**Kick-off: room-service delivery robot**

A rental firm that equips hotels wants a self-driving delivery robot. It carries towels, drinks and late meals to the rooms, so that night staff can stay at the desk. Units move between hotels by van, get knocked by luggage trolleys and are wiped down daily. The firm's own fitter must be able to change worn or damaged parts on site.

What it must do:

- Carry two separate, locked deliveries of 15 kg each. Each compartment takes a carton of 260 × 260 × 170 mm, or four cans or cups standing. A spilled half litre stays inside.
- Present all goods between 350 and 1,100 mm above the floor.
- Be at most 700 mm wide and 1,400 mm high, turn round inside an 800 mm circle, and weigh at most 110 kg empty.
- Reach 1.5 m/s on carpet. Climb ramps of 1 in 12, and cross 25 mm lift gaps and 10 mm sills.
- Run 13 hours on a charge, at 24 V. The firm's docks are fixed: the robot backs over two upward contacts, 42 mm apart, which it meets 37 mm above the floor.
- Stop for people and for stairs, with stop functions to ISO 13849-1, performance level d. Guests and staff must each be able to stop it.
- Never press a hand with more than 30 N at a compartment. Goods must come out with a flat battery.

We expect to build 100 a year. The aim is a build cost under €15,000, with no more than €60,000 spent on tooling.

We are a medium-sized equipment builder with our own assembly, machining, sheet-metal, plastics and electronics shops. Regular suppliers cover castings, mouldings, extrusions, welding, springs, gears and finishing.

The designer's answer:

**Six wheels on a hotel floor**

I size the drive at the limits of the brief: 110 kg plus 30 kg of cargo. A 1 in 12 ramp then takes 1,373 × 0.083 = 114 N, and carpet at 3 % takes 41 N. Two wheels of 100 mm radius must give 7.8 N m each.

The turning circle settles the layout. A steered wheel needs room to manoeuvre, so I drive two wheels against each other. With their axle 190 mm behind the middle, the front corners would sweep a circle of over 1 m. With the axle in the middle, the furthest corner is about 359 mm out. Four 75 mm castors stand 190 mm ahead of and behind the axle.

Six wheels don't share an uneven floor by themselves. At the foot of a ramp the axle would hang 380/4 × 0.083 = 8 mm clear, so each drive module slides on two upright 12 mm rods, 10 mm down and 15 mm up. Stronger springs would give more grip, but they would lift the castors when the brakes close. I choose light springs. With the modules' own weight they put about 385 N on the tyres, an estimate still to be weighed. The castors keep 57 % of the empty weight.

Each driven wheel has a frameless 0.5 N m motor and two spur stages, 102/18 × 68/17 = 22.7 to 1. At 95 % efficiency that gives about 10.7 N m rated, and 1.8 m/s. At the 29 N m peak, the last mesh carries 29/0.051 = 569 N. On teeth 16 mm wide at module 1.5 that is about 80 MPa at the root, which is little for hardened 42CrMo4. The flanks see some 620 MPa, against about 1,000 allowed. The wheel runs on two 6004 bearings. The outer one lies inside the rim, 6 mm from the tyre's middle, so the load hardly overhangs. A spring-applied brake of 0.5 N m on the motor shaft holds 113 N at each tyre, so the pair holds the ramp without current.

The gear case is milled from 6061 and opens to one side, so that its seats are cut from few set-ups. Its lid carries the linear bushes. The whole module hangs on a 4 mm steel frame and, once its cables are unplugged, comes off after three nuts and four screws, which suits a fitter in a hotel basement.

**Weight low, eyes at ankle height**

The battery holds 25.6 V × 60 Ah = 1.54 kWh and weighs 19 kg. It goes between the drive modules, just above the floor pan, and slides out at the rear. The chassis round it is folded 5052 sheet, 3 mm thick with 4 mm sides, riveted and screwed. With the body's three decks there are roughly 13 kg of such sheet. In steel of the same thickness it would weigh 2.9 times as much, about 25 kg more, and the robot would miss its 110 kg. Steel stays where magnets hold or loads are local: cover rails, the laser's slot, castor brackets and drive frames.

A safety laser looks out through a slot at 200 mm height, over 240 degrees. A safety controller reads it and stops the wheels without the navigation computer. From 1.8 m/s at 1.2 m/s² the robot needs 1.35 m, and the field is 1.7 m deep. That leaves 0.35 m for response times, still to be worked out. Down a ramp a full robot needs 122 × (1.2 + 0.82) = 246 N, more than the tyres' 231 N, so it still needs a gentler ramp-down and a deeper field there. Under the slot, the bumper slides 6 mm on two miniature rails and releases four switches. Four floor sensors look down beyond the castors. One stop button stands on the dome for guests, and one is sunk in the rear panel for staff.

**Doors that stay out of the corridor**

A hinged door would swing into the guest, and a trolley would soon break it. I use curved doors of 220 mm radius that turn about an upright axis and stow between the bay's liner and the shell. Each hangs from a 5 mm aluminium arm, and its foot runs in a groove.

The door weighs about 0.8 kg with its arm, so friction takes well under 1 N m of the 3.5 N m that its worm gearmotor gives. That motor could peak at 6.7 N m, so the arm sits in a slip clutch. With 600 N on two linings at a mean radius of 12.5 mm and a friction of 0.3, it slips at 4.5 N m, or 20 N at the door. The clutch also lets a hand open the door against the self-locking worm. A key in the rear panel draws both bolts by Bowden cable when there is no current.

Each bay floor is a formed tray with a 28 mm rim. It holds 2.6 l, carries four cup holders and slides out to be washed.

**A hundred skins a year**

Injection moulds for ten large skins would take the tooling money several times over. The skins are therefore ABS, vacuum formed from 4 and 5 mm sheet and trimmed. The process wants every face to leave its tool, so I put the seams behind the creases of the body.

The base covers, apart from the bumper, hold by magnets and come off without tools, and a scuffed one is changed alone. Liners and doors are ABS sheet, cut and bent hot. Ledges and the rim band are routed from ABS plate, plain strips are sawn, and small blocks with curved faces are printed in PETG. Sheet parts get bends with an inner radius equal to their thickness, and relief slots beside the tabs. Shafts and bearing carriers are turned.

I buy the laser, safety controller, computer, amplifiers, castors, linear bushes, door motors, locks and screens. We make three kinds of board.

**Cables, assembly and service**

The wheel cables leave the chassis through a grommet on each side and hang in a loop, which follows the suspension. The body harness rises behind the liners. The charge leads run under the battery and up a trunking on the chassis side, clear of the battery's way out.

The chassis goes together first, with the laser, the controller shelf, the castors and the bench-built drive modules. The bumper follows. The body is stacked aside, deck by deck between four posts, and four M6 screws hold it to the base. Then come the battery and its door, and the covers last. A hatch under the lower tray gives access to the computer and amplifiers, and the fuses lie behind the rear cover.

**Check against the brief**

The model that follows doesn't have the castors' wider stance yet, which holds up its release, nor sensors that show the safety controller the floor ahead and people behind.

- Cargo: met for size. The tighter bay leaves 294 mm between its rails and 173 mm between the tray's rim and the lamp. Two floor ribs and the side rails carry the 15 kg, still to be load tested. Each door has its own spring-shot bolt, still to be tried by force.
- Spill: met by calculation, with 2.6 l on a level floor. Braking on a ramp, the 28 mm rim holds 301 × 28² / (2 × 0.205) = 0.58 l, where one of 10 mm would hold 0.07 l. It leans out toward the liner, which costs 2 mm of the floor's width. The spill on a ramp and under braking is to be tested. A struck bumper stops the robot harder, and that spill is to be tested too.
- Goods height: met, about 393 mm in the cup holders to 971 mm.
- Size: met as drawn, about 600 mm wide over the side bosses, 1,250 mm high, turning in about 720 mm. With castors and floor sensors moved out as asked below, the base is some 640 mm wide and turns in about 2 × (372 + 18) = 780 mm, measured round the sensors and their cover.
- Mass: met by estimate, 92 kg.
- Speed and ramp: speed missed as long as the stairs hold the robot to 0.2 m/s, though the drive reaches 1.8 by calculation. Ramp met by calculation, 10.7 N m against 7.8. At a friction of 0.6 the tyres also grip, with 231 N against the 155 N needed.
- Lift gap: met by calculation for trailing castors. A drop counts only after 30 mm of travel, at any speed, and the gap is 25 mm wide, or 29 mm when it is crossed 30 degrees aslant. If a drop counted after 0.1 s instead, a robot that creeps, starts right at the gap or keeps to 0.2 m/s would stop. To roll out of the gap the front castors need about 0.35 × 490 = 172 N, and the tyres pull 231 N. A castor turned along the gap is only 25 mm wide and can drop in, so the robot mustn't turn there, or needs wider wheels.
- Sill: missed from rest. With both bays full the front castors carry some 490 N and need about 0.93 × 490 = 456 N, and the tyres pull 0.6 × 385 = 231 N. The robot must take sills at a run, which is to be tested at 0.2 m/s. Starting there takes castors of some 210 mm, so I ask the buyer: can the hotels lay 120 mm wedges at such sills?
- 13 hours: to be tested. With a tenth of the charge kept back, 106 W is left on average, and the electronics take some 75 W before lights and wheels. The brakes take 14 W more on the move, so the driving time has to be worked out.
- Dock: met with the castors' springs extended, contacts 42 mm apart and 37 mm up. The springs can give 8 mm, so their preload must be set above the castors' load, and the height under load tested.
- People and performance level d: missed in reverse, otherwise to be tested and assessed. Guests and staff each have a stop button. Behind, only sonars look for people, and the safety controller doesn't read them. A safe sensor for reversing must be added.
- Stairs: to be tested at 0.2 m/s, which the safety controller holds and where the robot should stop in at most 30 + 40 × 0.2/0.3 = 57 mm. A sensor looks 98 mm ahead of a trailing castor, but only 76 mm ahead of one that stands sideways, which leaves 19 mm on a straight approach. From 0.3 m/s the robot would need about 70 mm, which would leave 6 mm. Just after a reversal it is only 54 mm, but over floor that the robot has just crossed. Missed at full speed: the ramp-down needs 1.35 m, and only the camera looks that far for drops. It sees the floor beyond about 1.3 m, but the safety controller doesn't read it, and without the limit only the map would slow the robot near stairs. A sensor fit for level d that shows the controller the floor ahead has to be found, or 1.5 m/s is lost.
- Hand force: 20 N by calculation. The scatter of the linings is to be tested.
- Flat battery: met, by key and hand.
- Cost: neither build nor tooling is costed yet, and both must be before release. Formed skins, folded sheet and bought units serve it.
- Van, knocks and wiping: not shown. Lashing points have to be worked out, and the skins tested with trolleys and the hotels' cleaners.
- Repair on site: drive modules and base covers come off as above. Changing a body panel is to be tried.

Two weak spots remain. A steady sideways push of about 903 × 0.15 / 1.1 = 123 N at 1.1 m height tips the empty robot, because the base is narrow. Among guests and luggage trolleys that is too little, so a firm stand is missed. The castors must stand 250 mm from the middle instead of 150, for 903 × 0.25 / 1.1 = 205 N, and the floor sensors must move out with them, or they see a slanting stair edge too late. That widens the base to some 640 mm. Its covers, the castor brackets and the chassis sides have to be worked out for it, and the turning circle, the push and the strength of the longer castor brackets and the chassis sides behind them are to be tested. In reverse, a hard stop just about unloads the front castors, so it only creeps backward.

design.py (build123d, millimetres) builds the pieces and their assembly, and ends with product, the parts list, where each made piece names the folder of its shop programs. Its other words: bodies: what moves as one, the first standing still; joins: how the copies of a body hold; joints: a tree, each at 0 in the pose drawn; stops: copies that meet at the end of a range; couples: gears, screws, belts and cables; followers: pushed along until they touch; rolls: how it runs on the floor; springs: their two ends; cables: drawn only; order: each copy with the way it comes from, and how far; show: about six seconds of the product at work; along: threaded on before the wire is fixed; carries: the load of its use; yearly: how many are made in a year; spec: the ratings, loads, sizes and flows of such a product; drives: what moves each axis; tools: tool points with their payload. Part 1 of 5:

FILE: design.py
"""Hotel delivery robot: two-bay cargo body and dome on a differential-drive base. The nose points to -x."""
import functools
import itertools
import math
from collections import defaultdict
from contextlib import contextmanager

from build123d import *


# ---------------------------------------------------------------- outer form
# A plan is: z, nose, front corner (x, y), front shoulder (x, y), side, rear shoulder (x, y), rear corner (x, y), tail.
SKIRT_Z, BAND_LOW, BAND_HIGH, BASE_TOP = 45, 140, 270, 378
BASE_FOOT = (SKIRT_Z, 320, 272, 178, 170, 233, 238, 165, 234, 280, 187, 323)
BASE_WAIST = (335, 284, 188, 174, 246, 250, 168, 247, 296, 199, 344)
BASE_HEAD = (BASE_TOP, 327, 276, 186, 174, 244, 248, 168, 244, 287, 199, 337)
BASE_RADII = (45, 70, 90, 40)
BUMPER_LEAD = 14  # the bumper stands this far ahead of the nose
BODY_ROWS = [(372, 329, 268, 186, 196, 240, 248, 172, 243, 284, 200, 336),
             (540, 336, 276, 186, 198, 246, 255, 172, 249, 294, 205, 349),
             (700, 336, 276, 186, 197, 246, 256, 170, 249, 296, 205, 352),
             (860, 329, 264, 184, 191, 238, 248, 166, 240, 289, 198, 345),
             (1024, 318, 245, 182, 177, 221, 231, 160, 223, 272, 187, 326)]
BODY_RADII = (12, 40, 200, 16)
BODY_BOTTOM, BODY_TOP, PANEL_GAP = 381, 1016, 0.3
BAY_HALF = 185  # the side panels end here; with seams behind the rear creases the shell leaves its tools
DOME_Z, DOME_TOP, DOME_ARC = 1028, 1248, 348  # its side view is one arc
DOME_PLAN = (320, 250, 176, 172, 216, 226, 155, 218, 270, 178, 323)
DOME_RADII, DOME_FULL = (90, 130, 260, 70), 0.85  # across, it is fuller than that arc
WALL, DOME_WALL = 3.5, 3.3  # left of 4 and 5 mm sheet after forming

SLOT_LOW, SLOT_HIGH = 177, 229  # the laser slot
SLOT_END = (-90, 182, 219)  # x, and its edges where it meets the ring
SEAM_FRONT = ((-184, BASE_TOP), (-226, 200), (-196, SKIRT_Z))  # bowed edges of the side cover
SEAM_REAR = ((178, BASE_TOP), (225, 200), (194, SKIRT_Z))
SEAM_GAP, BUMPER_GAP = 11, 22
RING_Z, RING_OD, RING_ID, PAD_Y, PAD_D, PAD_SLOPE = 195, 198, 176, 252, 216, 12
HATCH_HALF, HATCH_TOP = 127, 322  # battery cover
STEP, STEP_RAMP, STEP_AT, STEP_R = 1.5, 8, (81, 324), 52  # the base is set back over a ramp, behind and above a rounded corner (x, z)
SONAR_BAR = (216, 28, 355)  # window in the rear cover: width, height, z
SONAR_PAIR, SONAR_PITCH, SONAR_POCKET, SONAR_SINK = 75, 26, 22, 3  # each pair of sonars lies in an oval pocket
BUMPER_SONARS, BUMPER_SONAR_Z, SONAR_D, SONAR_L = (-82, -56, 56, 82), 80, 16, 24
PANEL_W, PANEL_H, PANEL_Z = 186, 90, 441  # operator panel's window
BOSS_X, BOSS_Z, BOSS_SCREWS = 68, 881, 36
BOSS = (49, 6, 33, 52, 6.5)  # radius and height of its rose, of its knob, and the knob's crown
BOSS_SCOOP = (19, 45, 26)  # the dip in its top: radius, and its centre above the axis and off the panel
SCREEN_AT, SCREEN_TILT = (-212, 0, 1114), 42  # middle of the recess in the dome, and its slope
RECESS_W, RECESS_H, SCREEN_W, SCREEN_H = 236, 166, 214, 132
HOOD, CAMERA_UP, LENS_PITCH, LENS_D = 56, 24, 16, 10  # the recess's hood, and the depth camera's two lenses in it
DOME_STOP, DOME_STOP_HOLE, STOP_SEAT = (-160, 160), 16.5, (0.1, 0.3)  # the stop button that a guest reaches, right of the screen
READER_X, READER_W, READER_H = 246, 128, 104  # dark panel in the dome's rear slope
VENT_Z, VENT_PITCH, VENT_D = 1072, 16, 5  # nine sound holes under it
CROWN = ((-128, 40), (-88, 98), (66, 98), (128, 44))  # corners of the crown insert
SKIN_T = 1.4  # crown insert and reader panel, formed from 1.5 mm sheet

# ---------------------------------------------------------------- chassis
AL, SIDE_T, STEEL = 3, 4, 1.5  # sheet: aluminium, chassis sides, steel
SIDE_IN, SIDE_OUT = 88, 92  # faces of the chassis sides
CHASSIS_REAR, BULKHEAD_X, SHELF_Z, TOP_Z = 295, -200, 283, 374
PAN_X, SHELF_X, BULKHEAD_Z = (-168, CHASSIS_REAR), (-168, 258), (68, 366)
PAN_RIVETS, SHELF_RIVETS, BULKHEAD_RIVETS = (-150, 150, 280), (-150, 0, 155), (80, 200, 345)
RIVET_UP, RIVET_HOLE = 17, 5  # a rivet's height over the underside of a flanged sheet
TOP_RIVETS, BODY_BOLTS, TOP_FLANGE_Y = (-235, 100, 260), (-170, 150), 110
SLOT_FLOOR_Z, SLOT_FLOOR_T, SLOT_ROOF_Z, ROOF_RIVETS = 173.5, 3, 229, (-250, -220)
ROOF_HOLES = [(-240, -140), (-240, 140)]  # the slot's roof is screwed down by these to break its edges, and hangs by them to be coated
SLOT_FLOOR_TOP, SLOT_FLOOR_BACK, FLOOR_SCREWS = SLOT_FLOOR_Z + SLOT_FLOOR_T, BULKHEAD_X - SLOT_FLOOR_T, (-56, -38, 38, 56)
CHASSIS_FRONT, REST_X, REST_TIP, REST_GAP = -245, -322, 16, 0.5  # each chassis side runs on under the bumper's rib, and takes a foot that stands on the bumper
RAIL_Z, RAIL_RIVETS = (146, SLOT_ROOF_Z), (165, 245)
MAGNET_UP, MAGNET_D, MAGNET_H, TAB_H, HANGER = 15, 15, 5, 24, (14, 8, 8)
SIDE_MAGNET_X, REAR_MAGNET_X, HATCH_MAGNET_Y, NOSE_MAGNET_Y = 145, 255, 114, (-150, 150)
LASER_X, LASER_FIELD, LASER_SCREWS = -255, 240, [(y, z) for y in (-36, 36) for z in (255, 315)]
SPEAKER_AT, SPEAKER_HOLE, SPEAKER_H, TIE_BAR = (-238, 310), 44, 16, (-57.5, 160)
SIDE_CABLE_AT, BULKHEAD_CABLES, HARNESS_AT = (80, 345), (110, 348), (215, 0)
GROMMET, SMALL_GROMMET = 25, 16  # their holes
BATTERY, BATTERY_X, STRIP = (316, 159, 222), TIE_BAR[0] + 8, (300, 20, 8)
BATTERY_DOOR_X, BATTERY_DOOR_Z, BATTERY_DOOR_SWING = CHASSIS_REAR + 1, (53, 280), 100
BUFFERS = [(-50, 110), (-50, 250)]  # squeezed 0.5 on the battery, and out of its way when the door is open
HINGE_Z, HINGE_RIVETS, HINGE_LEAF, HINGE_R = 200, (-15, 15), 18, 3.5
HINGE_PIN = (BATTERY_DOOR_X + STEEL + HINGE_R, SIDE_OUT + HINGE_R)
LOCK_AT, LOCK_GRIP = (-62, 190), 16.2  # 19 mm cam lock
LOCK_FACE = BATTERY_DOOR_X + STEEL - LOCK_GRIP + 0.1
CONTACT_X, CONTACT_Y, CONTACT_T, CONTACT_STUDS, CARRIER_T, CARRIER_SCREWS = 230, 21, 2, 50, 6, (104, 84)
SLEEVE_D, LUG_T, LUG_L = 8, 1, 21.8  # a brass sleeve takes the charge lead's ring terminal through the carrier
TRUNKING_X, TRUNKING_Z, TRUNKING_WALL = 267, (135, 275), 0.8  # it holds the charge leads to the left chassis side; its crown is in line with the battery's strip
COMPUTER_X, AMPLIFIER_AT, CONTACTOR_AT, POWER_BOARD_X = -102, (12, 38), (92, -36), 188
FUSE_AT, DIODE_AT = (224, 67), (224, -67)  # at the shelf's rear edge, within reach behind the rear cover
COMPUTER_SCREWS, AMPLIFIER_SCREWS, CONTACTOR_SCREWS, FUSE_SCREWS, FOOT_T = (106, 126), 50, 40, 52, 3
COMPUTER_H, SOCKET_H = 36, 6
SAFETY, SAFETY_AT, SAFETY_SCREWS, SAFETY_CABLE_AT = (120, 101, 45), (225, 308), 80, (135, 335)  # the safety controller, outside the left chassis side
SAFETY_SOCKETS = {"laser": (-50, -30), "board": (-50, 0), "bumper": (-50, 30), "speed": (-30, -15), "front cliffs": (-30, 15), "rear cliffs": (50, 0)}
CLIFF_X, CLIFF_Y, CLIFF_Z, CLIFF_D, CLIFF_L = 266, 160, 70, 12, 50  # a sensor looks at the floor ahead of each front castor and behind each rear one
CLIFF_BRACKET_Z, CLIFF_RIVETS, CLIFF_CABLE_Z, CLIFF_NUT = 98, (-8, 8), 138, 4
SERVICE_HOLE, SERVICE_LAP, GASKET_T, GASKET_FITTED = (-178, 58, -73, 73), 13, 2, 1.6  # in the bottom deck, over computer and amplifiers
BOARD, BOARD_T, BOARD_HOLES, STANDOFF = (120, 100), 1.6, (110, 90), 10

# ---------------------------------------------------------------- bumper and castors
SWITCH_TRAVEL, SWITCH_OVER, SWITCH_SET, SWITCH_T, NUT_BAR_T = 1.2, 1, 1.5, 6.4, 2  # a plunger's travel out and in; the switches' adjustment each way
BUMPER_TRAVEL, RIB_Z, RIB_T, RIB_BACK, SHOULDER_L = 6, 154, 18, -227.5, 20
RIB_SLOTS, RIB_PIN_Y, SWITCH_X, SWITCH_Y, SWITCH_HOLES = (-300, 76), 74, -257, (-50, -26, 26, 50), 9.5
SLIDE_AT, SLIDE_RAIL, SLIDE_PITCH = (-270, 112), (70, 12, 8), 25  # the bumper runs on two miniature profile rails, size 12
CARRIAGE_X, CARRIAGE, CARRIAGE_H, CARRIAGE_HOLES, CHANNEL_X = -279, (45.4, 27, 10), 13, 20, -314
CASTOR_X, CASTOR_Y, CASTOR_D, CASTOR_H, CASTOR_TRAIL, CASTOR_TRAVEL = 190, 150, 75, 100, 22, 8
CASTOR_ARCH = (48, 68)  # width and top of the notch in the chassis side that a castor swings through
BRACKET_Z, BRACKET_T, BRACKET_STUDS, BRACKET_STUD_Z = 136, 6, (-30, 0, 30), 114
GUIDE_Z, PLUNGER_D, GUIDE_D, COLLAR_T = (112, 158), 20, 28, 4

# ---------------------------------------------------------------- drive module
# Its frame: x along the robot, y up from the wheel's axis, z outward from the robot's middle.
WHEEL_D, TYRE_W, TRACK = 200, 50, 400
RIM_D, RIM_FLANGE, RIM_W, RIM_PCD = 94, 110, 44, 80  # ETRTO 50-94, for a 200 x 50 tyre
STAGE_1, STAGE_2, BACKLASH = (1.25, 18, 102), (1.5, 17, 68), 0.08  # module, pinion, wheel: 22.7 to 1 in all
LAY_Y = STAGE_2[0] * (STAGE_2[1] + STAGE_2[2]) / 2
MOTOR_Y = LAY_Y + STAGE_1[0] * (STAGE_1[1] + STAGE_1[2]) / 2
LID_Z, CASE_Z, CASE_FLOOR, CASE_OUT = 104, 116, 154, 164
LAY_GEAR_Z, BULL_GEAR_Z, ROTOR_Z, ROTOR_L, STATOR_Z, STACK, LEAD_Z = 118, 135, 171, 14, 173, 10, 187.5
CUP_END, CUP_SPIGOT, BRAKE_PLATE_T, BRAKE_D, BRAKE_L, MOUNT_T = 202, (60, 3), 3.9, 46, 25, 4
BRAKE_Z = CUP_END + BRAKE_PLATE_T
BRAKE_LEAD_Z, ENCODER_Z = BRAKE_Z + 14, BRAKE_Z + BRAKE_L + MOUNT_T
ENCODER_PILOT, ENCODER_SCREWS, ENCODER_EAR, LEAD_HOLE = 12, 38, 4.5, 8
DISC_UP, DISC_T, DISC_SEAT, SET_SCREW = 2, 4, 5.98, (2, 4)  # the encoder's disc stands on a shoulder, and a set screw holds it
RIM_Z, RIM_HUB, WHEEL_KEYS = 178, 53, ((9, 14), (85, 18))  # keys: place along the shaft, length
CASE_SCREWS = [(k * x, y) for k in (-1, 1) for x, y in ((50, -50), (62, 20), (47, 129))]
CASE_DOWELS, JACKING_HOLES = ((-61, -22), (59, 112)), ((-62, 0), (65, 98))
DOWEL_SLOT, DOWEL_SLOT_DEPTH = (5, 4.03), 9  # length and width of the lid's slot for the second dowel
SEAT_FIT, SHAFT_FIT = 0.01, 0.006  # a bearing's seat is this much under its outer ring (M7), its shaft this much over its bore (k5)
SEAT_PLAY, WAVE_H, LEAD_IN = 0.01, 1.4, 0.5  # on the lay and motor shafts the outer rings slide (H7), and a wave washer loads them
CARRIER_PCD, CUP_PCD, BRAKE_PCD = 70, 80, 40
ROD_X, ROD_Z, ROD_Y, BUSH_Y, BUSH_L, BUSH_HOLES = 94, CASE_Z + 15, (-51, 199), (-17, 74), 36, (30.5, 26)
BUSH_ENDS = (BUSH_Y[0] - BUSH_L / 2, BUSH_Y[1] + BUSH_L / 2)
DROP, LIFT, FRAME_T = 10, 15, 4
STOP_D, LIFT_BUFFER, STOP_WALL = 16, 6, 1.5  # the lift ends on a short rubber buffer under a metal tube
WHEEL_BEARINGS, BEARING_SPACER = (CASE_FLOOR, CASE_OUT + 24), 22  # the spacer backs one inner ring on the other while the shaft is pressed in
GEAR_SEAT, SHAFT_RELIEF = 19.99, 19.6  # the wheel shaft is tight only under its bearings
FRAME_STUDS, FRAME_SCREWS = [(x, 228) for x in (-48, 0, 48)], [(x, y) for x in (-124, 124) for y in (-20, 16)]
SERVICE_PIN = (108, 26)  # 6 mm holes that line up when the wheel is lifted
RING_SCREWS, RING_SCREW_R, RING_BOARD_R, RING_BACK, RING_SPACER = (-125, 0, 125), 82, (77, 104), 7, 2
RING_GROOVE, RING_GROOVE_ARC = (7, 10), 326  # width and depth of the groove over the LEDs
RING_NOTCH = (40, 45)  # radius and centre: the encoder rises into it, and stays clear with the lift's buffers crushed flat

# ---------------------------------------------------------------- cargo body
DECKS = (380, 676, BODY_TOP)  # their upper faces
DOOR_X, DOOR_R, DOOR_T, DOOR_HALF, DOOR_SWING = -82, 220, 3, 55, 105
WINDOW_HALF, WINDOW_MARGIN, WINDOW_LAP = 31, 48, 10  # degrees; mm from the door's ends; overlap of the pane
LEDGE_SEAT, LEDGE_NOSE = 7, 5  # under the heads of its screws; the radius of its front edge
LEDGE_T, LEDGE_R, GROOVE, LINER_SINK, BRIM_T = 10, 226, 7, 2, 18
DOOR_PLAY, DOOR_CLEAR = 1.5, 3  # in the groove: to each side of a door's foot, and under it
LEDGE_PLANS = (BODY_ROWS[0][1:], (340, 282, *BODY_ROWS[2][3:]))
LEDGE_SCREWS = [(x, k * y) for k in (-1, 1) for x, y in ((-150, 182), (10, 176))]
LINER_HALF, LINER_X, LINER_R, LINER_T, FLOOR_UP, CEILING_GAP = 160, (-219, 100), 80, 3, 40, 39
FLOOR_T, APRON_T = 4.1, 4  # the floor is what is left of 5 mm sheet after forming
SHELF_RAIL, RAIL_X, FLOOR_RIB, FLOOR_RIB_Y = (200, 10, 8), -95, (310, 8), 58
TRAY_FRONT, TRAY_RIM, TRAY_PLAY, TRAY_DRAFT, DRIP_RAIL, TRAY_LIFT = LINER_X[0] - 5, 28, 2.3, 3, (8, 4), 2.5
CEILING_RAIL, CEILING_SCREWS, CEILING_LIP, HEADER, LAMP_Y = (200, 22, 8), (160, 284), 13, (300, 8, 20), 127
CUPS, LAMP_WIRE = [(x, y) for x in (-150, -30) for y in (-104, 104)], (-20, 17)
CUP_D, CUP_WALL, CUP_DEPTH = 75, 1.5, 33  # 72 inside at the lip and 69 at the floor, for a 66 mm can or a half-litre bottle
JAMB_T, JAMB_BACK, JAMB_SLOT, JAMB_SCREW_X = 10, -223, 22, (-246, -231)
POSTS, POST, POST_NUT_UP = [(x, k * y) for k in (-1, 1) for x, y in ((76, 190), (230, 130))], 20, 18
GEARMOTOR_HOLES = [(x, y) for x in (-13, 35) for y in (-15, 15)]  # 58 x 40 worm gearbox
SENSOR_WIRES, MOTOR_WIRES_UP = (DOOR_X - 45, -44), 14
PLATE_SCREWS, BLOCK_SCREWS = [(-13, 27), (35, -27)], [(-13, -27), (35, 27)]  # all four go into the block from above
BLOCK_T, HUB_DROP, HUB_TOP, ARM_T, SENSOR_R, SENSOR_HOLES = 12, 22, 2.6, 5, 112, 18
# Each door's arm sits in a slip clutch on its hub: two linings under 600 N hold 4.5 N m, which is 20 N at the door's edge.
CLUTCH_D, SPIGOT_D, SPIGOT_FLATS, LINING_T, PRESSURE_T = 32, 16, 14, 1, 2
DISC_SPRING, DISC_SPRING_H = (31.5, 16.3, 0.8), 1.3  # DIN 2093 C 31.5: 1.85 high when free
PRESSURE_Z = -HUB_DROP - ARM_T - LINING_T - PRESSURE_T
CLUTCH_CLIP = PRESSURE_Z - 2 * DISC_SPRING_H
HUB_END = CLUTCH_CLIP - 3
BOLT, BOLT_STROKE, BOLT_PLAY, LOCK_R, LOCK_HOLES = 8, 10, 1.5, 191, (26, 32)  # the door locks
CLEAT, CLEAT_SCREW, CLEAT_CROWN = (32, 24, 14), 25, 150  # reach, width, height; radius of the bonded face
CLEAT_SLOPES = {"side": (2.4, -6.7), "rear": (5.3, -8.2)}  # lower, upper
SIDE_CLEATS, REAR_CLEAT_Y = ((-212, 185), (42, 185)), 135  # lower, upper
BAND_T, BAND_OUT, BAND_SLIDE, BAND_SCREWS = 16, 3, 8, [(x, k * y) for k in (-1, 1) for x, y in ((-249, 158), (130, 200))]
BAND_LEAD = (2, 1)  # its nose and front corners stand this much further out, and leave a lip of 2.5 or more round the dome
BAND_SEAT = DOME_Z - DECKS[2] - 0.1  # the dome lies on a film of adhesive
SCREEN_T, SCREEN_BEZEL, SEAL_T, SEAL_FITTED, VESA = 28, 6, 3, 2, 75  # VESA 75; a plate draws the screen up to the dome, onto a foam seal
SCREEN_BACK = DOME_WALL + SEAL_FITTED + SCREEN_T
SCREEN_RAIL, SCREEN_SCREWS = (200, 12, SEAL_FITTED + SCREEN_T), (70, 157)
READER_STAND_X, READER_BEND_Z, SPEAKER_UP, DOOR_BOARD_X, ROUTER_AT = 260, 1092, 44, 115, (-70, 95)
OPERATOR_X, DISPLAY_AT, STOP_AT, RELEASE_AT, BUTTONS = 303, (0, 452), (66, 446), (-66, 446), [(y, 411) for y in (-32, 0, 32)]
RELEASE_L = 40  # the key lock that draws both door bolts by hand


def plan(nose, fx, fy, sx, sy, side, hx, hy, rx, ry, tail, radii, inset=0):
    """The robot seen from above: bowed nose, sides and tail, joined by corner facets."""
    with BuildSketch() as outline:
        with BuildLine():
            ThreePointArc((-fx, fy), (-nose, 0), (-fx, -fy))
            ThreePointArc((rx, -ry), (tail, 0), (rx, ry))
            for k in (-1, 1):
                Line((-fx, k * fy), (-sx, k * sy))
                ThreePointArc((-sx, k * sy), (0, k * side), (hx, k * hy))
                Line((hx, k * hy), (rx, k * ry))
        make_face()
        corners = [[Vector(x, k * y) for k in (-1, 1)] for x, y in ((-fx, fy), (-sx, sy), (hx, hy), (rx, ry))]
        for pair, radius in zip(corners, radii):
            fillet([outline.vertices().sort_by_distance(p)[0] for p in pair], radius)
        if inset:
            offset(amount=-inset)
    return outline.sketch.face()


def lofted(rows, radii, inset):
    return Solid.make_loft([(Pos(0, 0, r[0]) * plan(*r[1:], radii, inset)).outer_wire() for r in rows])


def tucked(start, end, z):
    """The base's plan at z, between its waist and its foot or head."""
    return z, *(a + (b - a) * ((z - start) / (end[0] - start)) ** 2 for a, b in zip(BASE_WAIST, end[1:]))


@functools.cache
def base_form(inset=0):
    """The base: upright at the waist, tucked in toward its foot and its head."""
    def tuck(start, end):
        return [tucked(start, end, start + (end[0] - start) * f) for f in (0, 0.56, 1.12)]
    waist = Solid.extrude(Pos(0, 0, BAND_LOW) * plan(*BASE_WAIST, BASE_RADII, inset), (0, 0, BAND_HIGH - BAND_LOW))
    return waist.fuse(lofted(tuck(BAND_LOW, BASE_FOOT), BASE_RADII, inset), lofted(tuck(BAND_HIGH, BASE_HEAD), BASE_RADII, inset))


@functools.cache
def stepped_form(inset=0):
    """The base with its set-back band, which runs round the tail and sweeps up to the top edge on each side."""
    (x, z), slope, side = STEP_AT, STEP / STEP_RAMP, BASE_HEAD[6] - inset
    rows = [(tucked(BAND_HIGH, BASE_HEAD, z + up), inset + up * slope) for up in (-STEP_RAMP, 2 * STEP_RAMP)]
    ramp = Solid.make_loft([(Pos(0, 0, row[0]) * plan(*row[1:], BASE_RADII, depth)).outer_wire() for row, depth in rows])
    with BuildPart() as band:
        for k in (-1, 1):
            for out in (-7, 3):
                with BuildSketch(Plane.XZ.offset(k * (side + out))):
                    add(oblong(x - out / slope, 300, z - 4 - out / slope, 500, STEP_R + out / slope))
            loft(ruled=True)
        add(between(z - STEP_RAMP, 500, x0=x + STEP_R + 5))
        add(between(z - STEP_RAMP + 1, 400), mode=Mode.INTERSECT)
        add([ramp, base_form(inset + STEP)], mode=Mode.SUBTRACT)
    return base_form(inset).cut(band.part)


@functools.cache
def side_form(inset=0):
    """The base's left side with the flat pad of the light ring."""
    rise = 20
    pad = Solid.make_cone(PAD_D / 2 + rise / math.tan(math.radians(PAD_SLOPE)), PAD_D / 2, rise, Plane((0, rise - PAD_Y + inset, RING_Z), z_dir=(0, -1, 0)))
    return stepped_form(inset).fuse(pad)


@functools.cache
def body_form(inset=0):
    return lofted(BODY_ROWS, BODY_RADII, inset)


@functools.cache
def dome_form(inset=0):
    """The dome's plan shrinks along an arc toward the crown."""
    rim = math.acos(1 - (DOME_TOP - DOME_Z) / DOME_ARC)
    wires = []
    for share in (1.04, 0.92, 0.8, 0.68, 0.56, 0.44, 0.32, 0.2, 0.1, 0.03):
        s = math.sin(rim * share) / math.sin(rim)
        z = DOME_TOP - DOME_ARC + (DOME_ARC - inset) * math.cos(rim * share)
        sizes = [v * (s ** DOME_FULL if k in (2, 4, 5, 7, 9) else s) for k, v in enumerate(DOME_PLAN)]
        wires.append((Pos(0, 0, z) * plan(*sizes, [r * s for r in DOME_RADII], inset * math.sin(rim * share))).outer_wire())
    return Solid.make_loft(wires)


def surface(form, start, way):
    """Where a ray from inside leaves a form, and the outward normal there."""
    return max(form.find_intersection_points(Axis(start, way)), key=lambda hit: (hit[0] - Vector(start)).dot(Vector(way)))


def between(z0, z1, x0=-400, x1=400, y0=-300, y1=300):
    return Solid.make_box(x1 - x0, y1 - y0, z1 - z0, Plane((x0, y0, z0)))


def side_cover_outline():
    """Seen from the left: bowed seams, the laser slot and the hole of the light ring."""
    x, low, high = SLOT_END
    with BuildSketch(Plane.XZ) as outline:
        with BuildLine():
            ThreePointArc(*SEAM_FRONT)
            ThreePointArc(*SEAM_REAR)
            Line(SEAM_FRONT[0], SEAM_REAR[0])
            Line(SEAM_FRONT[2], SEAM_REAR[2])
        make_face()
        Polygon((-230, SLOT_LOW), (x, low), (x, high), (-230, SLOT_HIGH), align=None, mode=Mode.SUBTRACT)
        with Locations((0, RING_Z)):
            Circle(RING_OD / 2 + 0.2, mode=Mode.SUBTRACT)
    return outline.sketch


def end_cover_outline(seam, gap, *heights):
    """Seen along x: the width of the base where the cover's seam runs. heights: (from, to) of each smooth stretch."""
    arc = Edge.make_three_point_arc(*seam).positions([k / 400 for k in range(401)])
    x_at = lambda z: min(arc, key=lambda p: abs(p.Y - z)).X
    half = lambda z: surface(stepped_form(), (x_at(z) + math.copysign(gap, x_at(z)), 0, z), (0, 1, 0))[0].Y
    edges = [[(half(z), z) for z in (z0 + (z1 - z0) * k / 6 for k in range(7))] for z0, z1 in heights]
    with BuildSketch(Plane.YZ) as outline:
        with BuildLine():
            for k in (-1, 1):
                stretches = [[(k * y, z) for y, z in edge] for edge in edges]
                for stretch in stretches:
                    Spline(*stretch)
                for below, above in zip(stretches, stretches[1:]):
                    Line(below[-1], above[0])
            for y, z in (edges[0][0], edges[-1][-1]):
                Line((-y, z), (y, z))
        make_face()
    return outline.sketch


def nose_outline():
    return end_cover_outline(SEAM_FRONT, SEAM_GAP, (SLOT_HIGH, BASE_TOP))


def bumper_outline():
    with BuildSketch(Plane.YZ) as outline:
        add(Plane.YZ.to_local_coords(end_cover_outline(SEAM_FRONT, BUMPER_GAP - BUMPER_LEAD, (SKIRT_Z, SLOT_LOW))))
        with Locations(*[(y, BUMPER_SONAR_Z) for y in BUMPER_SONARS]):
            Circle(SONAR_D / 2 + 0.2, mode=Mode.SUBTRACT)
    return outline.sketch


def hatch_outline(gap=0):
    with BuildSketch(Plane.YZ) as outline:
        with Locations((0, SKIRT_Z - gap)):
            Rectangle(2 * (HATCH_HALF + gap), HATCH_TOP - SKIRT_Z + 2 * gap, align=(Align.CENTER, Align.MIN))
        fillet(outline.vertices().group_by(Axis.Y)[-1], 25 + gap)
    return outline.sketch


def rear_cover_outline():
    with BuildSketch(Plane.YZ) as outline:
        add(Plane.YZ.to_local_coords(end_cover_outline(SEAM_REAR, SEAM_GAP + 2, (SKIRT_Z, STEP_AT[1] - 1), (STEP_AT[1] + STEP_RAMP + 1, BASE_TOP))))
        add(Plane.YZ.to_local_coords(hatch_outline(1.5)), mode=Mode.SUBTRACT)
        with Locations((0, SONAR_BAR[2])):
            SlotOverall(*SONAR_BAR[:2], mode=Mode.SUBTRACT)
    return outline.sketch


def cover(form, outline, way, wall=WALL):
    """A formed skin, trimmed to an outline along the way in which it leaves its tool."""
    with BuildPart() as skin:
        extrude(outline, amount=400, dir=way)
        add(form(0), mode=Mode.INTERSECT)
        add(form(wall), mode=Mode.SUBTRACT)
    return skin.part


@functools.cache
def make_side_cover_left():
    return cover(side_form, side_cover_outline(), (0, -1, 0))


def make_side_cover_right():
    return mirror(make_side_cover_left(), Plane.XZ)


def make_nose_cover():
    return cover(base_form, nose_outline(), (-1, 0, 0))


def make_bumper():
    return cover(base_form, bumper_outline(), (-1, 0, 0))


def make_rear_cover():
    return cover(stepped_form, rear_cover_outline(), (1, 0, 0))


def make_battery_cover():
    return cover(base_form, hatch_outline(), (1, 0, 0))


@functools.cache
def boss_plane():
    point, normal = surface(body_form(), (BOSS_X, 0, BOSS_Z), (0, -1, 0))
    return Plane(point, x_dir=Vector(0, 0, 1).cross(normal), z_dir=normal)


@functools.cache
def make_side_panel_left():
    with BuildPart() as panel:
        add(between(BODY_BOTTOM, BODY_TOP - PANEL_GAP, y1=-BAY_HALF - PANEL_GAP))
        add(body_form(), mode=Mode.INTERSECT)
        add(body_form(WALL), mode=Mode.SUBTRACT)
        with BuildSketch(boss_plane()):
            with GridLocations(BOSS_SCREWS, 0, 2, 1):
                Circle(6.6 / 2)
        extrude(amount=10, both=True, mode=Mode.SUBTRACT)
    return panel.part


def make_side_panel_right():
    return mirror(make_side_panel_left(), Plane.XZ)


def panel_window(gap=0):
    with BuildSketch(Plane.YZ) as window:
        with Locations((0, PANEL_Z)):
            RectangleRounded(PANEL_W + 2 * gap, PANEL_H + 2 * gap, 6 + gap)
    return window.sketch


def make_rear_panel():
    with BuildPart() as panel:
        add(between(BODY_BOTTOM, BODY_TOP - PANEL_GAP, x0=0, y0=-BAY_HALF, y1=BAY_HALF))
        add(body_form(), mode=Mode.INTERSECT)
        add(body_form(WALL), mode=Mode.SUBTRACT)
        extrude(panel_window(), amount=400, dir=(1, 0, 0), mode=Mode.SUBTRACT)
    return panel.part


SCREEN_PLANE = Plane(SCREEN_AT, x_dir=(0, -1, 0), z_dir=(-math.sin(math.radians(SCREEN_TILT)), 0, math.cos(math.radians(SCREEN_TILT))))


def recess(grow):
    """The scoop for the touchscreen; its hood leans back so that the dome leaves its tool."""
    depth, side, sill = 60, 25, 32
    tan, cos = (lambda a: math.tan(math.radians(a))), (lambda a: math.cos(math.radians(a)))
    with BuildPart() as scoop:
        for h in (-grow, depth):
            top, low = (RECESS_H / 2 + h * tan(a) + grow / cos(a) for a in (HOOD, sill))
            with BuildSketch(SCREEN_PLANE.offset(h)):
                with Locations((0, (top - low) / 2)):
                    RectangleRounded(RECESS_W + 2 * (h * tan(side) + grow / cos(side)), top + low, 14 + grow + h / 2)
        loft(ruled=True)
        fillet(scoop.faces().sort_by(Axis(SCREEN_AT, SCREEN_PLANE.z_dir))[0].edges(), 3 + grow)
    return scoop.part


@functools.cache
def dome_solid(inset=0):
    scoop = recess(inset)
    with BuildPart() as dome:
        add(dome_form(inset))
        add(scoop, mode=Mode.SUBTRACT)
        fillet(new_edges(dome_form(inset), scoop, combined=dome.part), 6 - inset)
    return dome.part


def dome_windows():
    """Seen from above: the touchscreen's window. The dome is closed under the crown insert, and carries a hand that leans on it."""
    with BuildSketch(Plane.XY.offset(DOME_Z)) as windows:
        with Locations((SCREEN_PLANE.offset(-DOME_WALL).origin.X, 0)):
            RectangleRounded(SCREEN_H * math.cos(math.radians(SCREEN_TILT)), SCREEN_W, 5)
    return windows.sketch


def vents():
    return [surface(dome_form(), (0, (k - 4) * VENT_PITCH, VENT_Z), (1, 0, 0)) for k in range(9)]


CAMERA_PLANE = Plane(SCREEN_PLANE.location * Pos(0, RECESS_H / 2) * Rot(90 - HOOD, 0, 0) * Pos(0, CAMERA_UP))


@functools.cache
def dome_stop_plane():
    point, normal = surface(dome_form(), (*DOME_STOP, DOME_Z), (0, 0, 1))
    return Plane(point, z_dir=normal)


def dome_holes():
    """(point, outward normal, diameter): the vents, the camera's lenses and the stop button."""
    lenses = [(CAMERA_PLANE.from_local_coords((k * LENS_PITCH / 2, 0, 0)), CAMERA_PLANE.z_dir, LENS_D + 0.2) for k in SIDES]
    return [(*vent, VENT_D) for vent in vents()] + lenses + [(dome_stop_plane().origin, dome_stop_plane().z_dir, DOME_STOP_HOLE)]


def make_dome():
    with BuildPart() as dome:
        add(dome_solid())
        add(dome_solid(DOME_WALL), mode=Mode.SUBTRACT)
        split(bisect_by=Plane.XY.offset(DOME_Z))
        extrude(dome_windows(), amount=300, mode=Mode.SUBTRACT)
        for point, normal, diameter in dome_holes():
            with Locations(Plane(point, z_dir=normal)):
                Cylinder(diameter / 2, 16, mode=Mode.SUBTRACT)
    return dome.part


def crown_outline():
    with BuildSketch(Plane.XY.offset(DOME_Z)) as outline:
        Polygon(*[(x, -y) for x, y in CROWN], *CROWN[::-1], align=None)
        fillet(outline.vertices(), 8)
    return outline.sketch


def make_crown_insert():
    return cover(lambda inset: dome_form(inset - SKIN_T - 0.1), crown_outline(), (0, 0, 1), SKIN_T)


@functools.cache
def reader_plane():
    point, normal = surface(dome_form(), (READER_X, 0, DOME_Z), (0, 0, 1))
    return Plane(point, x_dir=(0, 1, 0), z_dir=normal)


def reader_outline():
    with BuildSketch(Plane.XY.offset(-40)) as outline:
        RectangleRounded(READER_W, READER_H, 10)
    return outline.sketch


@functools.cache
def reader_form(inset=0):
    return reader_plane().to_local_coords(dome_form(inset - SKIN_T - 0.1))


def make_reader_panel():
    return cover(reader_form, reader_outline(), (0, 0, 1), SKIN_T)


# ---------------------------------------------------------------- features that many pieces share
UP, DOWN = (Align.CENTER, Align.CENTER, Align.MIN), (Align.CENTER, Align.CENTER, Align.MAX)
SIDES = (-1, 1)


def polar(radius, angle):
    return radius * math.cos(math.radians(angle)), radius * math.sin(math.radians(angle))


def circle_of(diameter, count, start=0, centre=(0, 0)):
    return [tuple(c + v for c, v in zip(centre, polar(diameter / 2, start + 360 * k / count))) for k in range(count)]


def grid(x, y, centre=(0, 0)):
    return sorted({(centre[0] + i * x / 2, centre[1] + j * y / 2) for i in SIDES for j in SIDES})


def pierced(outline, *holes):
    """An outline less round holes, given as (diameter, places)."""
    with BuildSketch() as sketch:
        add(outline)
        for diameter, places in holes:
            with Locations(*places):
                Circle(diameter / 2, mode=Mode.SUBTRACT)
    return sketch.sketch


def plate(outline, thickness, *holes):
    with BuildPart() as flat:
        extrude(pierced(outline, *holes), amount=thickness, dir=(0, 0, 1))
    return flat.part


def oblong(x0, x1, y0, y1, radius=0):
    with BuildSketch() as sketch:
        with Locations(((x0 + x1) / 2, (y0 + y1) / 2)):
            RectangleRounded(abs(x1 - x0), abs(y1 - y0), radius) if radius else Rectangle(abs(x1 - x0), abs(y1 - y0))
    return sketch.sketch


def flange(at, heading, width, height, t, holes=(), down=False, angle=90):
    """A flange on a sheet that lies on z = 0, bent with an inner radius of t. It starts at a point and leaves along heading (degrees).
    height: along the flange, as measured outside; holes: (across, height, diameter)."""
    with BuildPart() as bent:
        with BuildSketch(Plane.YZ):
            with Locations((0, t / 2)):
                Rectangle(width, t)
        revolve(axis=Axis((0, 0, 2 * t), (0, -1, 0)), revolution_arc=angle)
        leg = Plane.XY.location * Pos(0, 0, 2 * t) * Rot(0, -angle, 0) * Pos(-2 * t, 0, -2 * t)
        with BuildSketch(leg) as face:
            add(oblong(2 * t, height, -width / 2, width / 2))
            fillet(face.vertices().group_by(Axis.X)[-1], 3)
            for across, up, diameter in holes:
                with Locations((up, across)):
                    Circle(diameter / 2, mode=Mode.SUBTRACT)
        extrude(amount=t)
    return Pos(*at) * Rot(0, 0, heading) * (bent.part.mirror(Plane.XY.offset(t / 2)) if down else bent.part)


def relief(at, heading, width, t, length=60):
    """The room that a flange and its two relief slots take out of the sheet."""
    with BuildPart() as room:
        with BuildSketch():
            add(oblong(0, length, -width / 2 - t, width / 2 + t))
            with GridLocations(0, width + t, 1, 2):
                Circle(t / 2)
        extrude(amount=t)
    return Pos(*at) * Rot(0, 0, heading) * room.part


def turned(outside, inside=(), edge=0.5):
    """A round piece along z. Each profile is its start, then (diameter, end) for each step; outer edges get a lead-in."""
    def corners(profile):
        z, points = profile[0], []
        for diameter, end in profile[1:]:
            points, z = points + [(diameter / 2, z), (diameter / 2, end)], end
        return points
    outer = corners(outside)
    points = outer + (corners(inside)[::-1] if inside else [(0, outer[-1][1]), (0, outer[0][1])])
    points = [Vector(p) for p in dict.fromkeys(points)]
    turns = [(p, p - points[k - 1], points[(k + 1) % len(points)] - p) for k, p in enumerate(points)]
    leads = [p for p, a, b in turns if p.X > 0 and a.cross(b).Z > 0 and min(a.length, b.length) >= 3 * edge]
    with BuildPart() as piece:
        with BuildSketch(Plane.XZ) as profile:
            Polygon(*points, align=None)
            if edge and leads:
                chamfer([profile.vertices().sort_by_distance(p)[0] for p in leads], edge)
        revolve(axis=Axis.Z)
    return piece.part


def bores(diameter, places, z0, z1):
    return [Solid.make_cylinder(diameter / 2, abs(z1 - z0), Plane((x, y, min(z0, z1)))) for x, y in places]


def lead_ins(diameter, places, z, way):
    """Chamfers at the mouths of bores that run from z upward (way 1) or downward (-1)."""
    return [Solid.make_cone(diameter / 2 + LEAD_IN, diameter / 2, LEAD_IN, Plane((x, y, z), z_dir=(0, 0, way))) for x, y in places]


def blind(at, way, diameter, thread, depth):
    """A blind tapped hole: the thread, then the tap drill down to depth, with its point."""
    pitch = PITCH[diameter]
    core = (diameter - pitch) / 2
    with BuildPart() as hole:
        with BuildSketch(Plane.XZ):
            Polygon((0, 0), (diameter / 2, 0), (diameter / 2, thread), (core, thread), (core, depth), (0, depth + 0.6 * core), align=None)
        revolve(axis=Axis.Z)
    return Plane(at, z_dir=way).location * hole.part


def teeth(module, count):
    """Involute teeth, 20 degrees, one of them on +x."""
    pitch, pressure = module * count / 2, math.radians(20)
    base, root, tip = pitch * math.cos(pressure), pitch - 1.25 * module, pitch + module
    involute = lambda a: math.tan(a) - a
    half = lambda r: math.degrees((math.pi * module / 2 - BACKLASH) / (2 * pitch) + involute(pressure) - involute(math.acos(min(base / r, 1))))
    start = max(base, root)
    with BuildSketch() as gear:
        edges = []
        for k in range(count):
            mid = 360 * k / count
            for s in SIDES:
                edges.append(Edge.make_three_point_arc(*[polar(r, mid + s * half(r)) for r in (start, (start + tip) / 2, tip)]))
                if root < base:
                    edges.append(Edge.make_line(polar(root, mid + s * half(root)), polar(base, mid + s * half(root))))
            edges.append(Edge.make_three_point_arc(*[polar(tip, mid + s * half(tip)) for s in (-1, 0, 1)]))
            edges.append(Edge.make_three_point_arc(*[polar(root, mid + a) for a in (half(root), 180 / count, 360 / count - half(root))]))
        add(Face(Wire(edges)))
    return gear.sketch


def tooth_gaps(module, count, z0, z1):
    with BuildPart() as gaps:
        with BuildSketch(Plane.XY.offset(z0)):
            Circle(module * (count / 2 + 1) + 1)
            add(teeth(module, count), mode=Mode.SUBTRACT)
        extrude(amount=z1 - z0)
    return gaps.part


KEYS = {2: (1.2, 1), 5: (3, 2.3), 6: (3.5, 2.8)}  # DIN 6885: width, then depth in the shaft and in the hub
PITCH = {2: 0.4, 3: 0.5, 4: 0.7, 5: 0.8, 6: 1, 8: 1.25, 12: 1.75}


def key_seat(shaft, width, z, length):
    with BuildPart() as seat:
        with BuildSketch(Plane((shaft / 2 - KEYS[width][0], 0, z), x_dir=(0, 0, 1), z_dir=(1, 0, 0))):
            SlotOverall(length, width)
        extrude(amount=width)
    return seat.part


def keyway(bore, width, z0, z1):
    return between(z0, z1, 0, bore / 2 + KEYS[width][1], -width / 2, width / 2)


# ---------------------------------------------------------------- chassis
def waist(inset=0):
    return plan(*BASE_WAIST, BASE_RADII, inset)


@functools.cache
def striker(x=None, y=None, side=1):
    """Where a cover's magnet meets its tab: the point on the magnet's free face, and the heading outward."""
    point, normal = surface(base_form(WALL), (x or 0, y or 0, RING_Z), (0, side, 0) if x else (side, 0, 0))
    point -= normal * (MAGNET_H + 0.2)
    return (point.X, point.Y), math.degrees(math.atan2(normal.Y, normal.X))


def rail_strikers(side):
    return [striker(x=SIDE_MAGNET_X, side=side), striker(x=REAR_MAGNET_X, side=side), striker(y=side * HATCH_MAGNET_Y)]


def slot_strikers():
    return [striker(x=-SIDE_MAGNET_X, side=k) for k in SIDES]


def nose_strikers():
    return [striker(y=y, side=-1) for y in NOSE_MAGNET_Y] + [striker(y=0, side=-1)]


def with_tabs(sheet, strikers, t=STEEL, down=False):
    with BuildPart() as tabbed:
        add(sheet)
        for (x, y), heading in strikers:
            back = polar(2 * t, heading)
            start = (x - back[0], y - back[1])
            add(relief(start, heading, 20, t), mode=Mode.SUBTRACT)
            add(flange(start, heading, 20, TAB_H, t, down=down))
    return tabbed.part


def side_rivets():
    """(x, z) of the rivets in a chassis side: through aluminium, and through steel."""
    aluminium = [*[(x, SKIRT_Z + RIVET_UP) for x in PAN_RIVETS], *[(x, SHELF_Z + RIVET_UP) for x in SHELF_RIVETS], *[(BULKHEAD_X + RIVET_UP, z) for z in BULKHEAD_RIVETS]]
    return aluminium, [(x, z + MAGNET_UP) for x in RAIL_RIVETS for z in RAIL_Z], [(x, SLOT_ROOF_Z + MAGNET_UP) for x in ROOF_RIVETS]


def side_studs():
    return [(x, y + WHEEL_D / 2) for x, y in FRAME_STUDS] + [(k * CASTOR_X + x, BRACKET_STUD_Z) for k in SIDES for x in BRACKET_STUDS]


def cliff_rivets(end):
    return [(end * CLIFF_X + x, CLIFF_BRACKET_Z + MAGNET_UP) for x in CLIFF_RIVETS]


def hinge_rivets():
    return [(HINGE_PIN[0] - HINGE_LEAF, HINGE_Z + z) for z in HINGE_RIVETS]


def safety_screws():
    return grid(0, SAFETY_SCREWS, SAFETY_AT)


def chassis_side(lock):
    """Lies flat with x along the robot and y up; the top flange is bent toward the outside."""
    top = TOP_Z - 2 * SIDE_T
    roof, rest = SLOT_ROOF_Z + STEEL, RIB_Z - REST_GAP
    nose = [(CHASSIS_FRONT, SLOT_FLOOR_Z), (CHASSIS_FRONT, rest), (REST_X, rest), (REST_X, rest - REST_TIP)]
    corner = [(CHASSIS_REAR, 325), (282, 338), (282, top)]  # room for the sonars' leads
    with BuildSketch() as outline:
        Polygon((CHASSIS_FRONT, SKIRT_Z), (CHASSIS_REAR, SKIRT_Z), *corner, (-275, top), (-275, roof), (BULKHEAD_X, roof), (BULKHEAD_X, SLOT_FLOOR_Z), *nose, align=None)
        fillet([v for v in outline.vertices() if v.Y == SKIRT_Z], 8)
        fillet([outline.vertices().sort_by_distance(p)[0] for p in nose[1:]], 2)
        for k in SIDES:
            add(Pos(k * CASTOR_X, 0) * oblong(-CASTOR_ARCH[0] / 2, CASTOR_ARCH[0] / 2, 0, CASTOR_ARCH[1], 12), mode=Mode.SUBTRACT)
        if lock:
            add(oblong(LOCK_FACE - 5, LOCK_FACE, LOCK_AT[1] - 10, LOCK_AT[1] + 34, 1), mode=Mode.SUBTRACT)
    safety = [(5.4, safety_screws()), (GROMMET, [SAFETY_CABLE_AT])] if lock else []
    with BuildPart() as side:
        add(plate(outline.sketch, SIDE_T, (RIVET_HOLE, [p for row in side_rivets() for p in row] + ([] if lock else hinge_rivets())), (6, side_studs()),
                  (6.4, [(x, y + WHEEL_D / 2) for x, y in FRAME_SCREWS]), (6.6, [TIE_BAR]), (SPEAKER_HOLE, [SPEAKER_AT]), (GROMMET, [SIDE_CABLE_AT]),
                  (RIVET_HOLE, cliff_rivets(-1) + cliff_rivets(1)), (SMALL_GROMMET, [(-CLIFF_X, CLIFF_CABLE_Z)]), *safety))
        holes = [(10 - x, TOP_FLANGE_Y - SIDE_IN, d) for xs, d in ((TOP_RIVETS, RIVET_HOLE), (BODY_BOLTS, 6.6)) for x in xs]
        add(flange((10, top), 90, 540, 34, SIDE_T, holes, down=not lock))
    return side.part


def make_chassis_side_left():
    return chassis_side(True)


def make_chassis_side_right():
    return chassis_side(False)


def channel(x0, x1, rivets, cuts=(), holes=()):
    """A cross member between the chassis sides, with a flange along each of them."""
    half, mid = SIDE_IN - 2 * AL, (x0 + x1) / 2
    with BuildSketch() as outline:
        add(oblong(x0, x1, -half, half))
        for cut in cuts:
            add(cut, mode=Mode.SUBTRACT)
    with BuildPart() as member:
        add(plate(outline.sketch, AL, *holes))
        for k in SIDES:
            add(flange((mid, k * half), k * 90, x1 - x0, RIVET_UP + 10, AL, [(k * (mid - x), RIVET_UP, RIVET_HOLE) for x in rivets]))
    return member.part


def carrier_screws():
    return grid(*CARRIER_SCREWS, (CONTACT_X, 0))


def make_floor_pan():
    return channel(*PAN_X, PAN_RIVETS, [oblong(CONTACT_X - 38, CONTACT_X + 38, -34, 34, 8)], [(6.4, carrier_screws())])


def shelf_screws():
    return [*grid(*COMPUTER_SCREWS, (COMPUTER_X, 0)), *[p for k in SIDES for p in grid(0, AMPLIFIER_SCREWS, (AMPLIFIER_AT[0], k * AMPLIFIER_AT[1]))],
            *grid(0, CONTACTOR_SCREWS, CONTACTOR_AT), *grid(FUSE_SCREWS, 0, FUSE_AT), *grid(FUSE_SCREWS, 0, DIODE_AT)]


def make_controller_shelf():
    return channel(*SHELF_X, SHELF_RIVETS, holes=[(5.4, shelf_screws()), (4.2, grid(*BOARD_HOLES, (POWER_BOARD_X, 0)))])

def make_bulkhead():
    """Its x runs down the robot's height."""
    low = SLOT_FLOOR_TOP - RIVET_UP
    return channel(-BULKHEAD_Z[1], -BULKHEAD_Z[0], [-z for z in BULKHEAD_RIVETS], holes=[
        (5.5, [(-z, y) for y, z in LASER_SCREWS]), (6.4, [(-low, y) for y in FLOOR_SCREWS]), (GROMMET, [(-z, 0) for z in BULKHEAD_CABLES]), (8, [(-RIB_Z - RIB_T / 2, k * RIB_PIN_Y) for k in SIDES])])


def under_deck():
    """The heads of the screws under the bottom deck."""
    return [*POSTS, *[(JAMB_SCREW_X[0], k * (BAY_HALF - JAMB_T / 2)) for k in SIDES], *cleat_screws(0)]


def flange_row(xs):
    return [(x, k * TOP_FLANGE_Y) for x in xs for k in SIDES]


def make_top_plate():
    with BuildSketch() as outline:
        add(plan(*BASE_HEAD[1:], BASE_RADII, WALL + STEP + 1.5))
        add(oblong(-200, 250, -86, 86, 20), mode=Mode.SUBTRACT)
        add(oblong(LASER_X - 54, -150, -54, 54, 40), mode=Mode.SUBTRACT)  # the laser lifts out here
        for k in SIDES:
            add(oblong(-160, 30, k * 140, k * 205, 20), mode=Mode.SUBTRACT)
    return plate(outline.sketch, AL, (RIVET_HOLE, flange_row(TOP_RIVETS)), (6.6, flange_row(BODY_BOLTS)), (12, under_deck()))


def field_edge(y):
    """x of the edge of the laser's field."""
    return LASER_X + abs(y) * math.tan(math.radians(LASER_FIELD / 2 - 90))


def slot_outline():
    inner, outer = SIDE_OUT + 3, 260
    with BuildSketch() as outline:
        Polygon((-360, -outer), (field_edge(outer), -outer), (field_edge(inner), -inner), (BULKHEAD_X - 0.5, -inner),
                (BULKHEAD_X - 0.5, inner), (field_edge(inner), inner), (field_edge(outer), outer), (-360, outer), align=None)
        add(waist(WALL + 1.5), mode=Mode.INTERSECT)
        add(oblong(-ROD_X - 24, 0, -outer, outer), mode=Mode.SUBTRACT)  # the drive modules come out past its tips
    return outline.sketch


def switch_screws():
    return [(SWITCH_X - 2.5, y + k * SWITCH_HOLES / 2) for y in SWITCH_Y for k in SIDES]


def make_nut_bar():
    """Lies on the slot's floor, and takes the screws of the bumper's switches."""
    x = switch_screws()[0][0]
    return plate(oblong(x - 4, x + 4, SWITCH_Y[0] - 10, SWITCH_Y[-1] + 10, 2), NUT_BAR_T, (2, switch_screws()))


def slide_screws():
    return [(SLIDE_AT[0] + n * SLIDE_PITCH, k * SLIDE_AT[1]) for k in SIDES for n in (-1, 0, 1)]


def carriage_screws():
    return [p for k in SIDES for p in grid(CARRIAGE_HOLES, CARRIAGE_HOLES, (CARRIAGE_X, k * SLIDE_AT[1]))]


def make_slot_floor():
    """The black floor of the laser slot, which carries the bumper; two baffles stand along the edges of the field."""
    t, baffle_y = SLOT_FLOOR_T, 163
    back = (BULKHEAD_X - 2 * t, 0)
    with BuildSketch() as outline:
        add(slot_outline())
        with Locations(*switch_screws()):
            SlotCenterToCenter(2 * SWITCH_SET, SLOT_FLOOR_T, mode=Mode.SUBTRACT)
    with BuildPart() as floor:
        add(plate(outline.sketch, t, (5.2, grid(0, 2 * RIB_SLOTS[1], (RIB_SLOTS[0], 0))), (4.5, slide_screws())))
        add(relief(back, 0, 166, t), mode=Mode.SUBTRACT)
        pins = [(k * RIB_PIN_Y, SLOT_FLOOR_TOP - RIB_Z - RIB_T / 2, 5) for k in SIDES]
        add(flange(back, 0, 166, RIVET_UP + 9, t, [(y, RIVET_UP, 5.5) for y in FLOOR_SCREWS] + pins, down=True))
        for k in SIDES:
            add(flange((field_edge(baffle_y), k * baffle_y), -k * (LASER_FIELD / 2 - 90), 152, SLOT_ROOF_Z - SLOT_FLOOR_Z - 0.5, t))
    return with_tabs(floor.part, slot_strikers(), t, down=True)


def make_slot_roof():
    mid, edge = sum(ROOF_RIVETS) / 2, SIDE_OUT + 2 * STEEL
    with BuildSketch() as outline:
        add(slot_outline())
        add(oblong(-310, -190, -55, 55, 10), mode=Mode.SUBTRACT)
        add(oblong(mid - 32, -190, -edge, edge), mode=Mode.SUBTRACT)
    with BuildPart() as roof:
        add(plate(outline.sketch, STEEL, (4.5, ROOF_HOLES)))
        for k in SIDES:
            add(flange((mid, k * edge), -k * 90, 56, MAGNET_UP + 8, STEEL, [(x - mid, MAGNET_UP, RIVET_HOLE) for x in ROOF_RIVETS]))
    return with_tabs(roof.part, slot_strikers() + nose_strikers())


def cover_rail(side):
    """Carries the tabs for the magnets of the side, rear and battery covers."""
    mid, edge = sum(RAIL_RIVETS) / 2, SIDE_OUT + 2 * STEEL
    with BuildSketch() as outline:
        add(oblong(SIDE_MAGNET_X - 15, 340, side * edge, side * 260))
        add(oblong(270, 340, 0, side * (edge + 6.5)), mode=Mode.SUBTRACT)
        add(waist(WALL + 6), mode=Mode.INTERSECT)
    with BuildPart() as rail:
        add(plate(outline.sketch, STEEL, (76, [(CASTOR_X, side * CASTOR_Y)]), (LEAD_HOLE, [(CLIFF_X, side * CLIFF_Y)])))
        add(flange((mid, side * edge), -side * 90, 110, MAGNET_UP + 9, STEEL, [(x - mid, MAGNET_UP, RIVET_HOLE) for x in RAIL_RIVETS]))
    return with_tabs(rail.part, rail_strikers(side))


def make_cover_rail_left():
    return cover_rail(-1)


def make_cover_rail_right():
    return cover_rail(1)


def make_cliff_bracket():
    """Its origin is the sensor's axis; -y points to the chassis side. A driver reaches the screws of the bumper's carriage through its window."""
    edge, half = SIDE_OUT + 2 * STEEL - CLIFF_Y, CLIFF_RIVETS[1] + 8
    with BuildSketch() as outline:
        add(oblong(-half, half, edge, 13))
        fillet(outline.vertices().group_by(Axis.Y)[-1], 8)
        add(oblong(-7, 7, edge + 3, edge + 33, 2), mode=Mode.SUBTRACT)
    with BuildPart() as bracket:
        add(plate(outline.sketch, STEEL, (CLIFF_D + 0.5, [(0, 0)])))
        add(flange((0, edge), -90, 2 * half, MAGNET_UP + 9, STEEL, [(x, MAGNET_UP, RIVET_HOLE) for x in CLIFF_RIVETS]))
    return bracket.part


def make_tie_bar():
    with BuildPart() as bar:
        Cylinder(8, 2 * SIDE_IN)
        for k in SIDES:
            add(blind((0, 0, k * SIDE_IN), (0, 0, -k), 6, 15, 18), mode=Mode.SUBTRACT)
    return bar.part


def make_battery_strip():
    with BuildPart() as strip:
        Box(*STRIP, align=UP)
    return strip.part


def make_hanger():
    """Bonded inside a cover, it lies on a magnet's tab and carries the cover's weight."""
    with BuildPart() as hanger:
        Box(*HANGER, align=UP)
    return hanger.part


def door_rivets():
    return [(HINGE_PIN[1] - HINGE_LEAF, HINGE_Z + z) for z in HINGE_RIVETS]


def make_battery_door():
    """x across the robot, y up; its upper and lower edges are turned in."""
    z0, z1 = BATTERY_DOOR_Z[0] + 2 * STEEL, BATTERY_DOOR_Z[1] - 2 * STEEL
    with BuildPart() as door:
        add(plate(oblong(-SIDE_OUT, SIDE_OUT, z0, z1), STEEL, (RIVET_HOLE, door_rivets()), (9, BUFFERS)))
        with BuildSketch():
            with Locations(LOCK_AT):
                Circle(9.6)
                Rectangle(20, 16.2, mode=Mode.INTERSECT)
        extrude(amount=STEEL, mode=Mode.SUBTRACT)
        for z, heading in ((z0, -90), (z1, 90)):
            add(flange((0, z), heading, 140, 14, STEEL, down=True))
    return door.part


def contact_studs(end):
    """The front studs (end -1) take the charge leads."""
    return grid(0, 2 * CONTACT_Y, (end * CONTACT_STUDS / 2, 0))


def make_contact_carrier():
    return plate(oblong(-62, 62, -52, 52, 8), CARRIER_T, (5.5, grid(*CARRIER_SCREWS)), (SLEEVE_D + 0.3, contact_studs(-1)), (4.5, contact_studs(1)))


def make_charge_contact():
    return plate(oblong(-42, 42, -14, 14, 6), CONTACT_T, (4, grid(CONTACT_STUDS, 0)))


def rib_channels():
    """Open to the rear, for rails and carriages."""
    with BuildSketch() as channels:
        with Locations(*[(CHANNEL_X + BUMPER_LEAD, k * SLIDE_AT[1]) for k in SIDES]):
            RectangleRounded(SLIDE_RAIL[0], CARRIAGE[1] + 2, 3, align=(Align.MIN, Align.CENTER))
    return channels.sketch


def rib_step():
    """At the tongue's tip, for the inside of the bend in the slot's floor."""
    tip = SLOT_FLOOR_BACK - BUMPER_TRAVEL + BUMPER_LEAD
    return oblong(tip - SLOT_FLOOR_T, tip + 6, -31, 31, 3)


def make_bumper_rib():
    """Drawn where the bumper would stand without its lead. It hangs under two carriages; the rear ends of its slots stop it on the shoulder screws."""
    shift, slot = BUMPER_LEAD, BUMPER_TRAVEL + 8
    with BuildSketch() as outline:
        add(oblong(-360, -256 + shift, -150, 150, 10))
        add(oblong(-300, RIB_BACK + shift, -SIDE_IN + 4, SIDE_IN - 4, 4))
        add(oblong(-300, SLOT_FLOOR_BACK - BUMPER_TRAVEL + shift, -25, 25, 4))  # this tongue takes a knock to the bulkhead
        fillet([outline.vertices().sort_by_distance((x + shift, k * y))[0] for k in SIDES for x, y in ((-256, SIDE_IN - 4), (RIB_BACK, 25))], 3)
        add(waist(WALL + 0.15), mode=Mode.INTERSECT)
        with Locations(*grid(0, 2 * RIB_SLOTS[1], (RIB_SLOTS[0] + shift + 3 - slot / 2, 0))):
            SlotOverall(slot, 7, mode=Mode.SUBTRACT)
        for k in SIDES:
            add(oblong(SWITCH_X + shift - 26, SWITCH_X + shift + 6.5, k * 12, k * 64, 3), mode=Mode.SUBTRACT)
    with BuildPart() as rib:
        add(plate(outline.sketch, RIB_T, (3.4, [(x + shift, y) for x, y in carriage_screws()])))
        extrude(Pos(0, 0, SLOT_FLOOR_Z - CARRIAGE_H - RIB_Z) * rib_channels(), amount=RIB_T, dir=(0, 0, 1), mode=Mode.SUBTRACT)
        extrude(Pos(0, 0, RIB_T - SLOT_FLOOR_T) * rib_step(), amount=SLOT_FLOOR_T, dir=(0, 0, 1), mode=Mode.SUBTRACT)
        with Locations(*[Plane((RIB_BACK + shift, k * RIB_PIN_Y, RIB_T / 2), z_dir=(1, 0, 0)) for k in SIDES]):
            Hole(2.05, 12)
            with Locations((0, 0, -12)):
                Cone(0, 2.05, 1.2, align=DOWN, mode=Mode.SUBTRACT)
    return rib.part


def sonar_places():
    return [surface(base_form(STEP), (0, y, SONAR_BAR[2]), (1, 0, 0))[0] for y in sorted(k * SONAR_PAIR + n * SONAR_PITCH / 2 for k in SIDES for n in SIDES)]
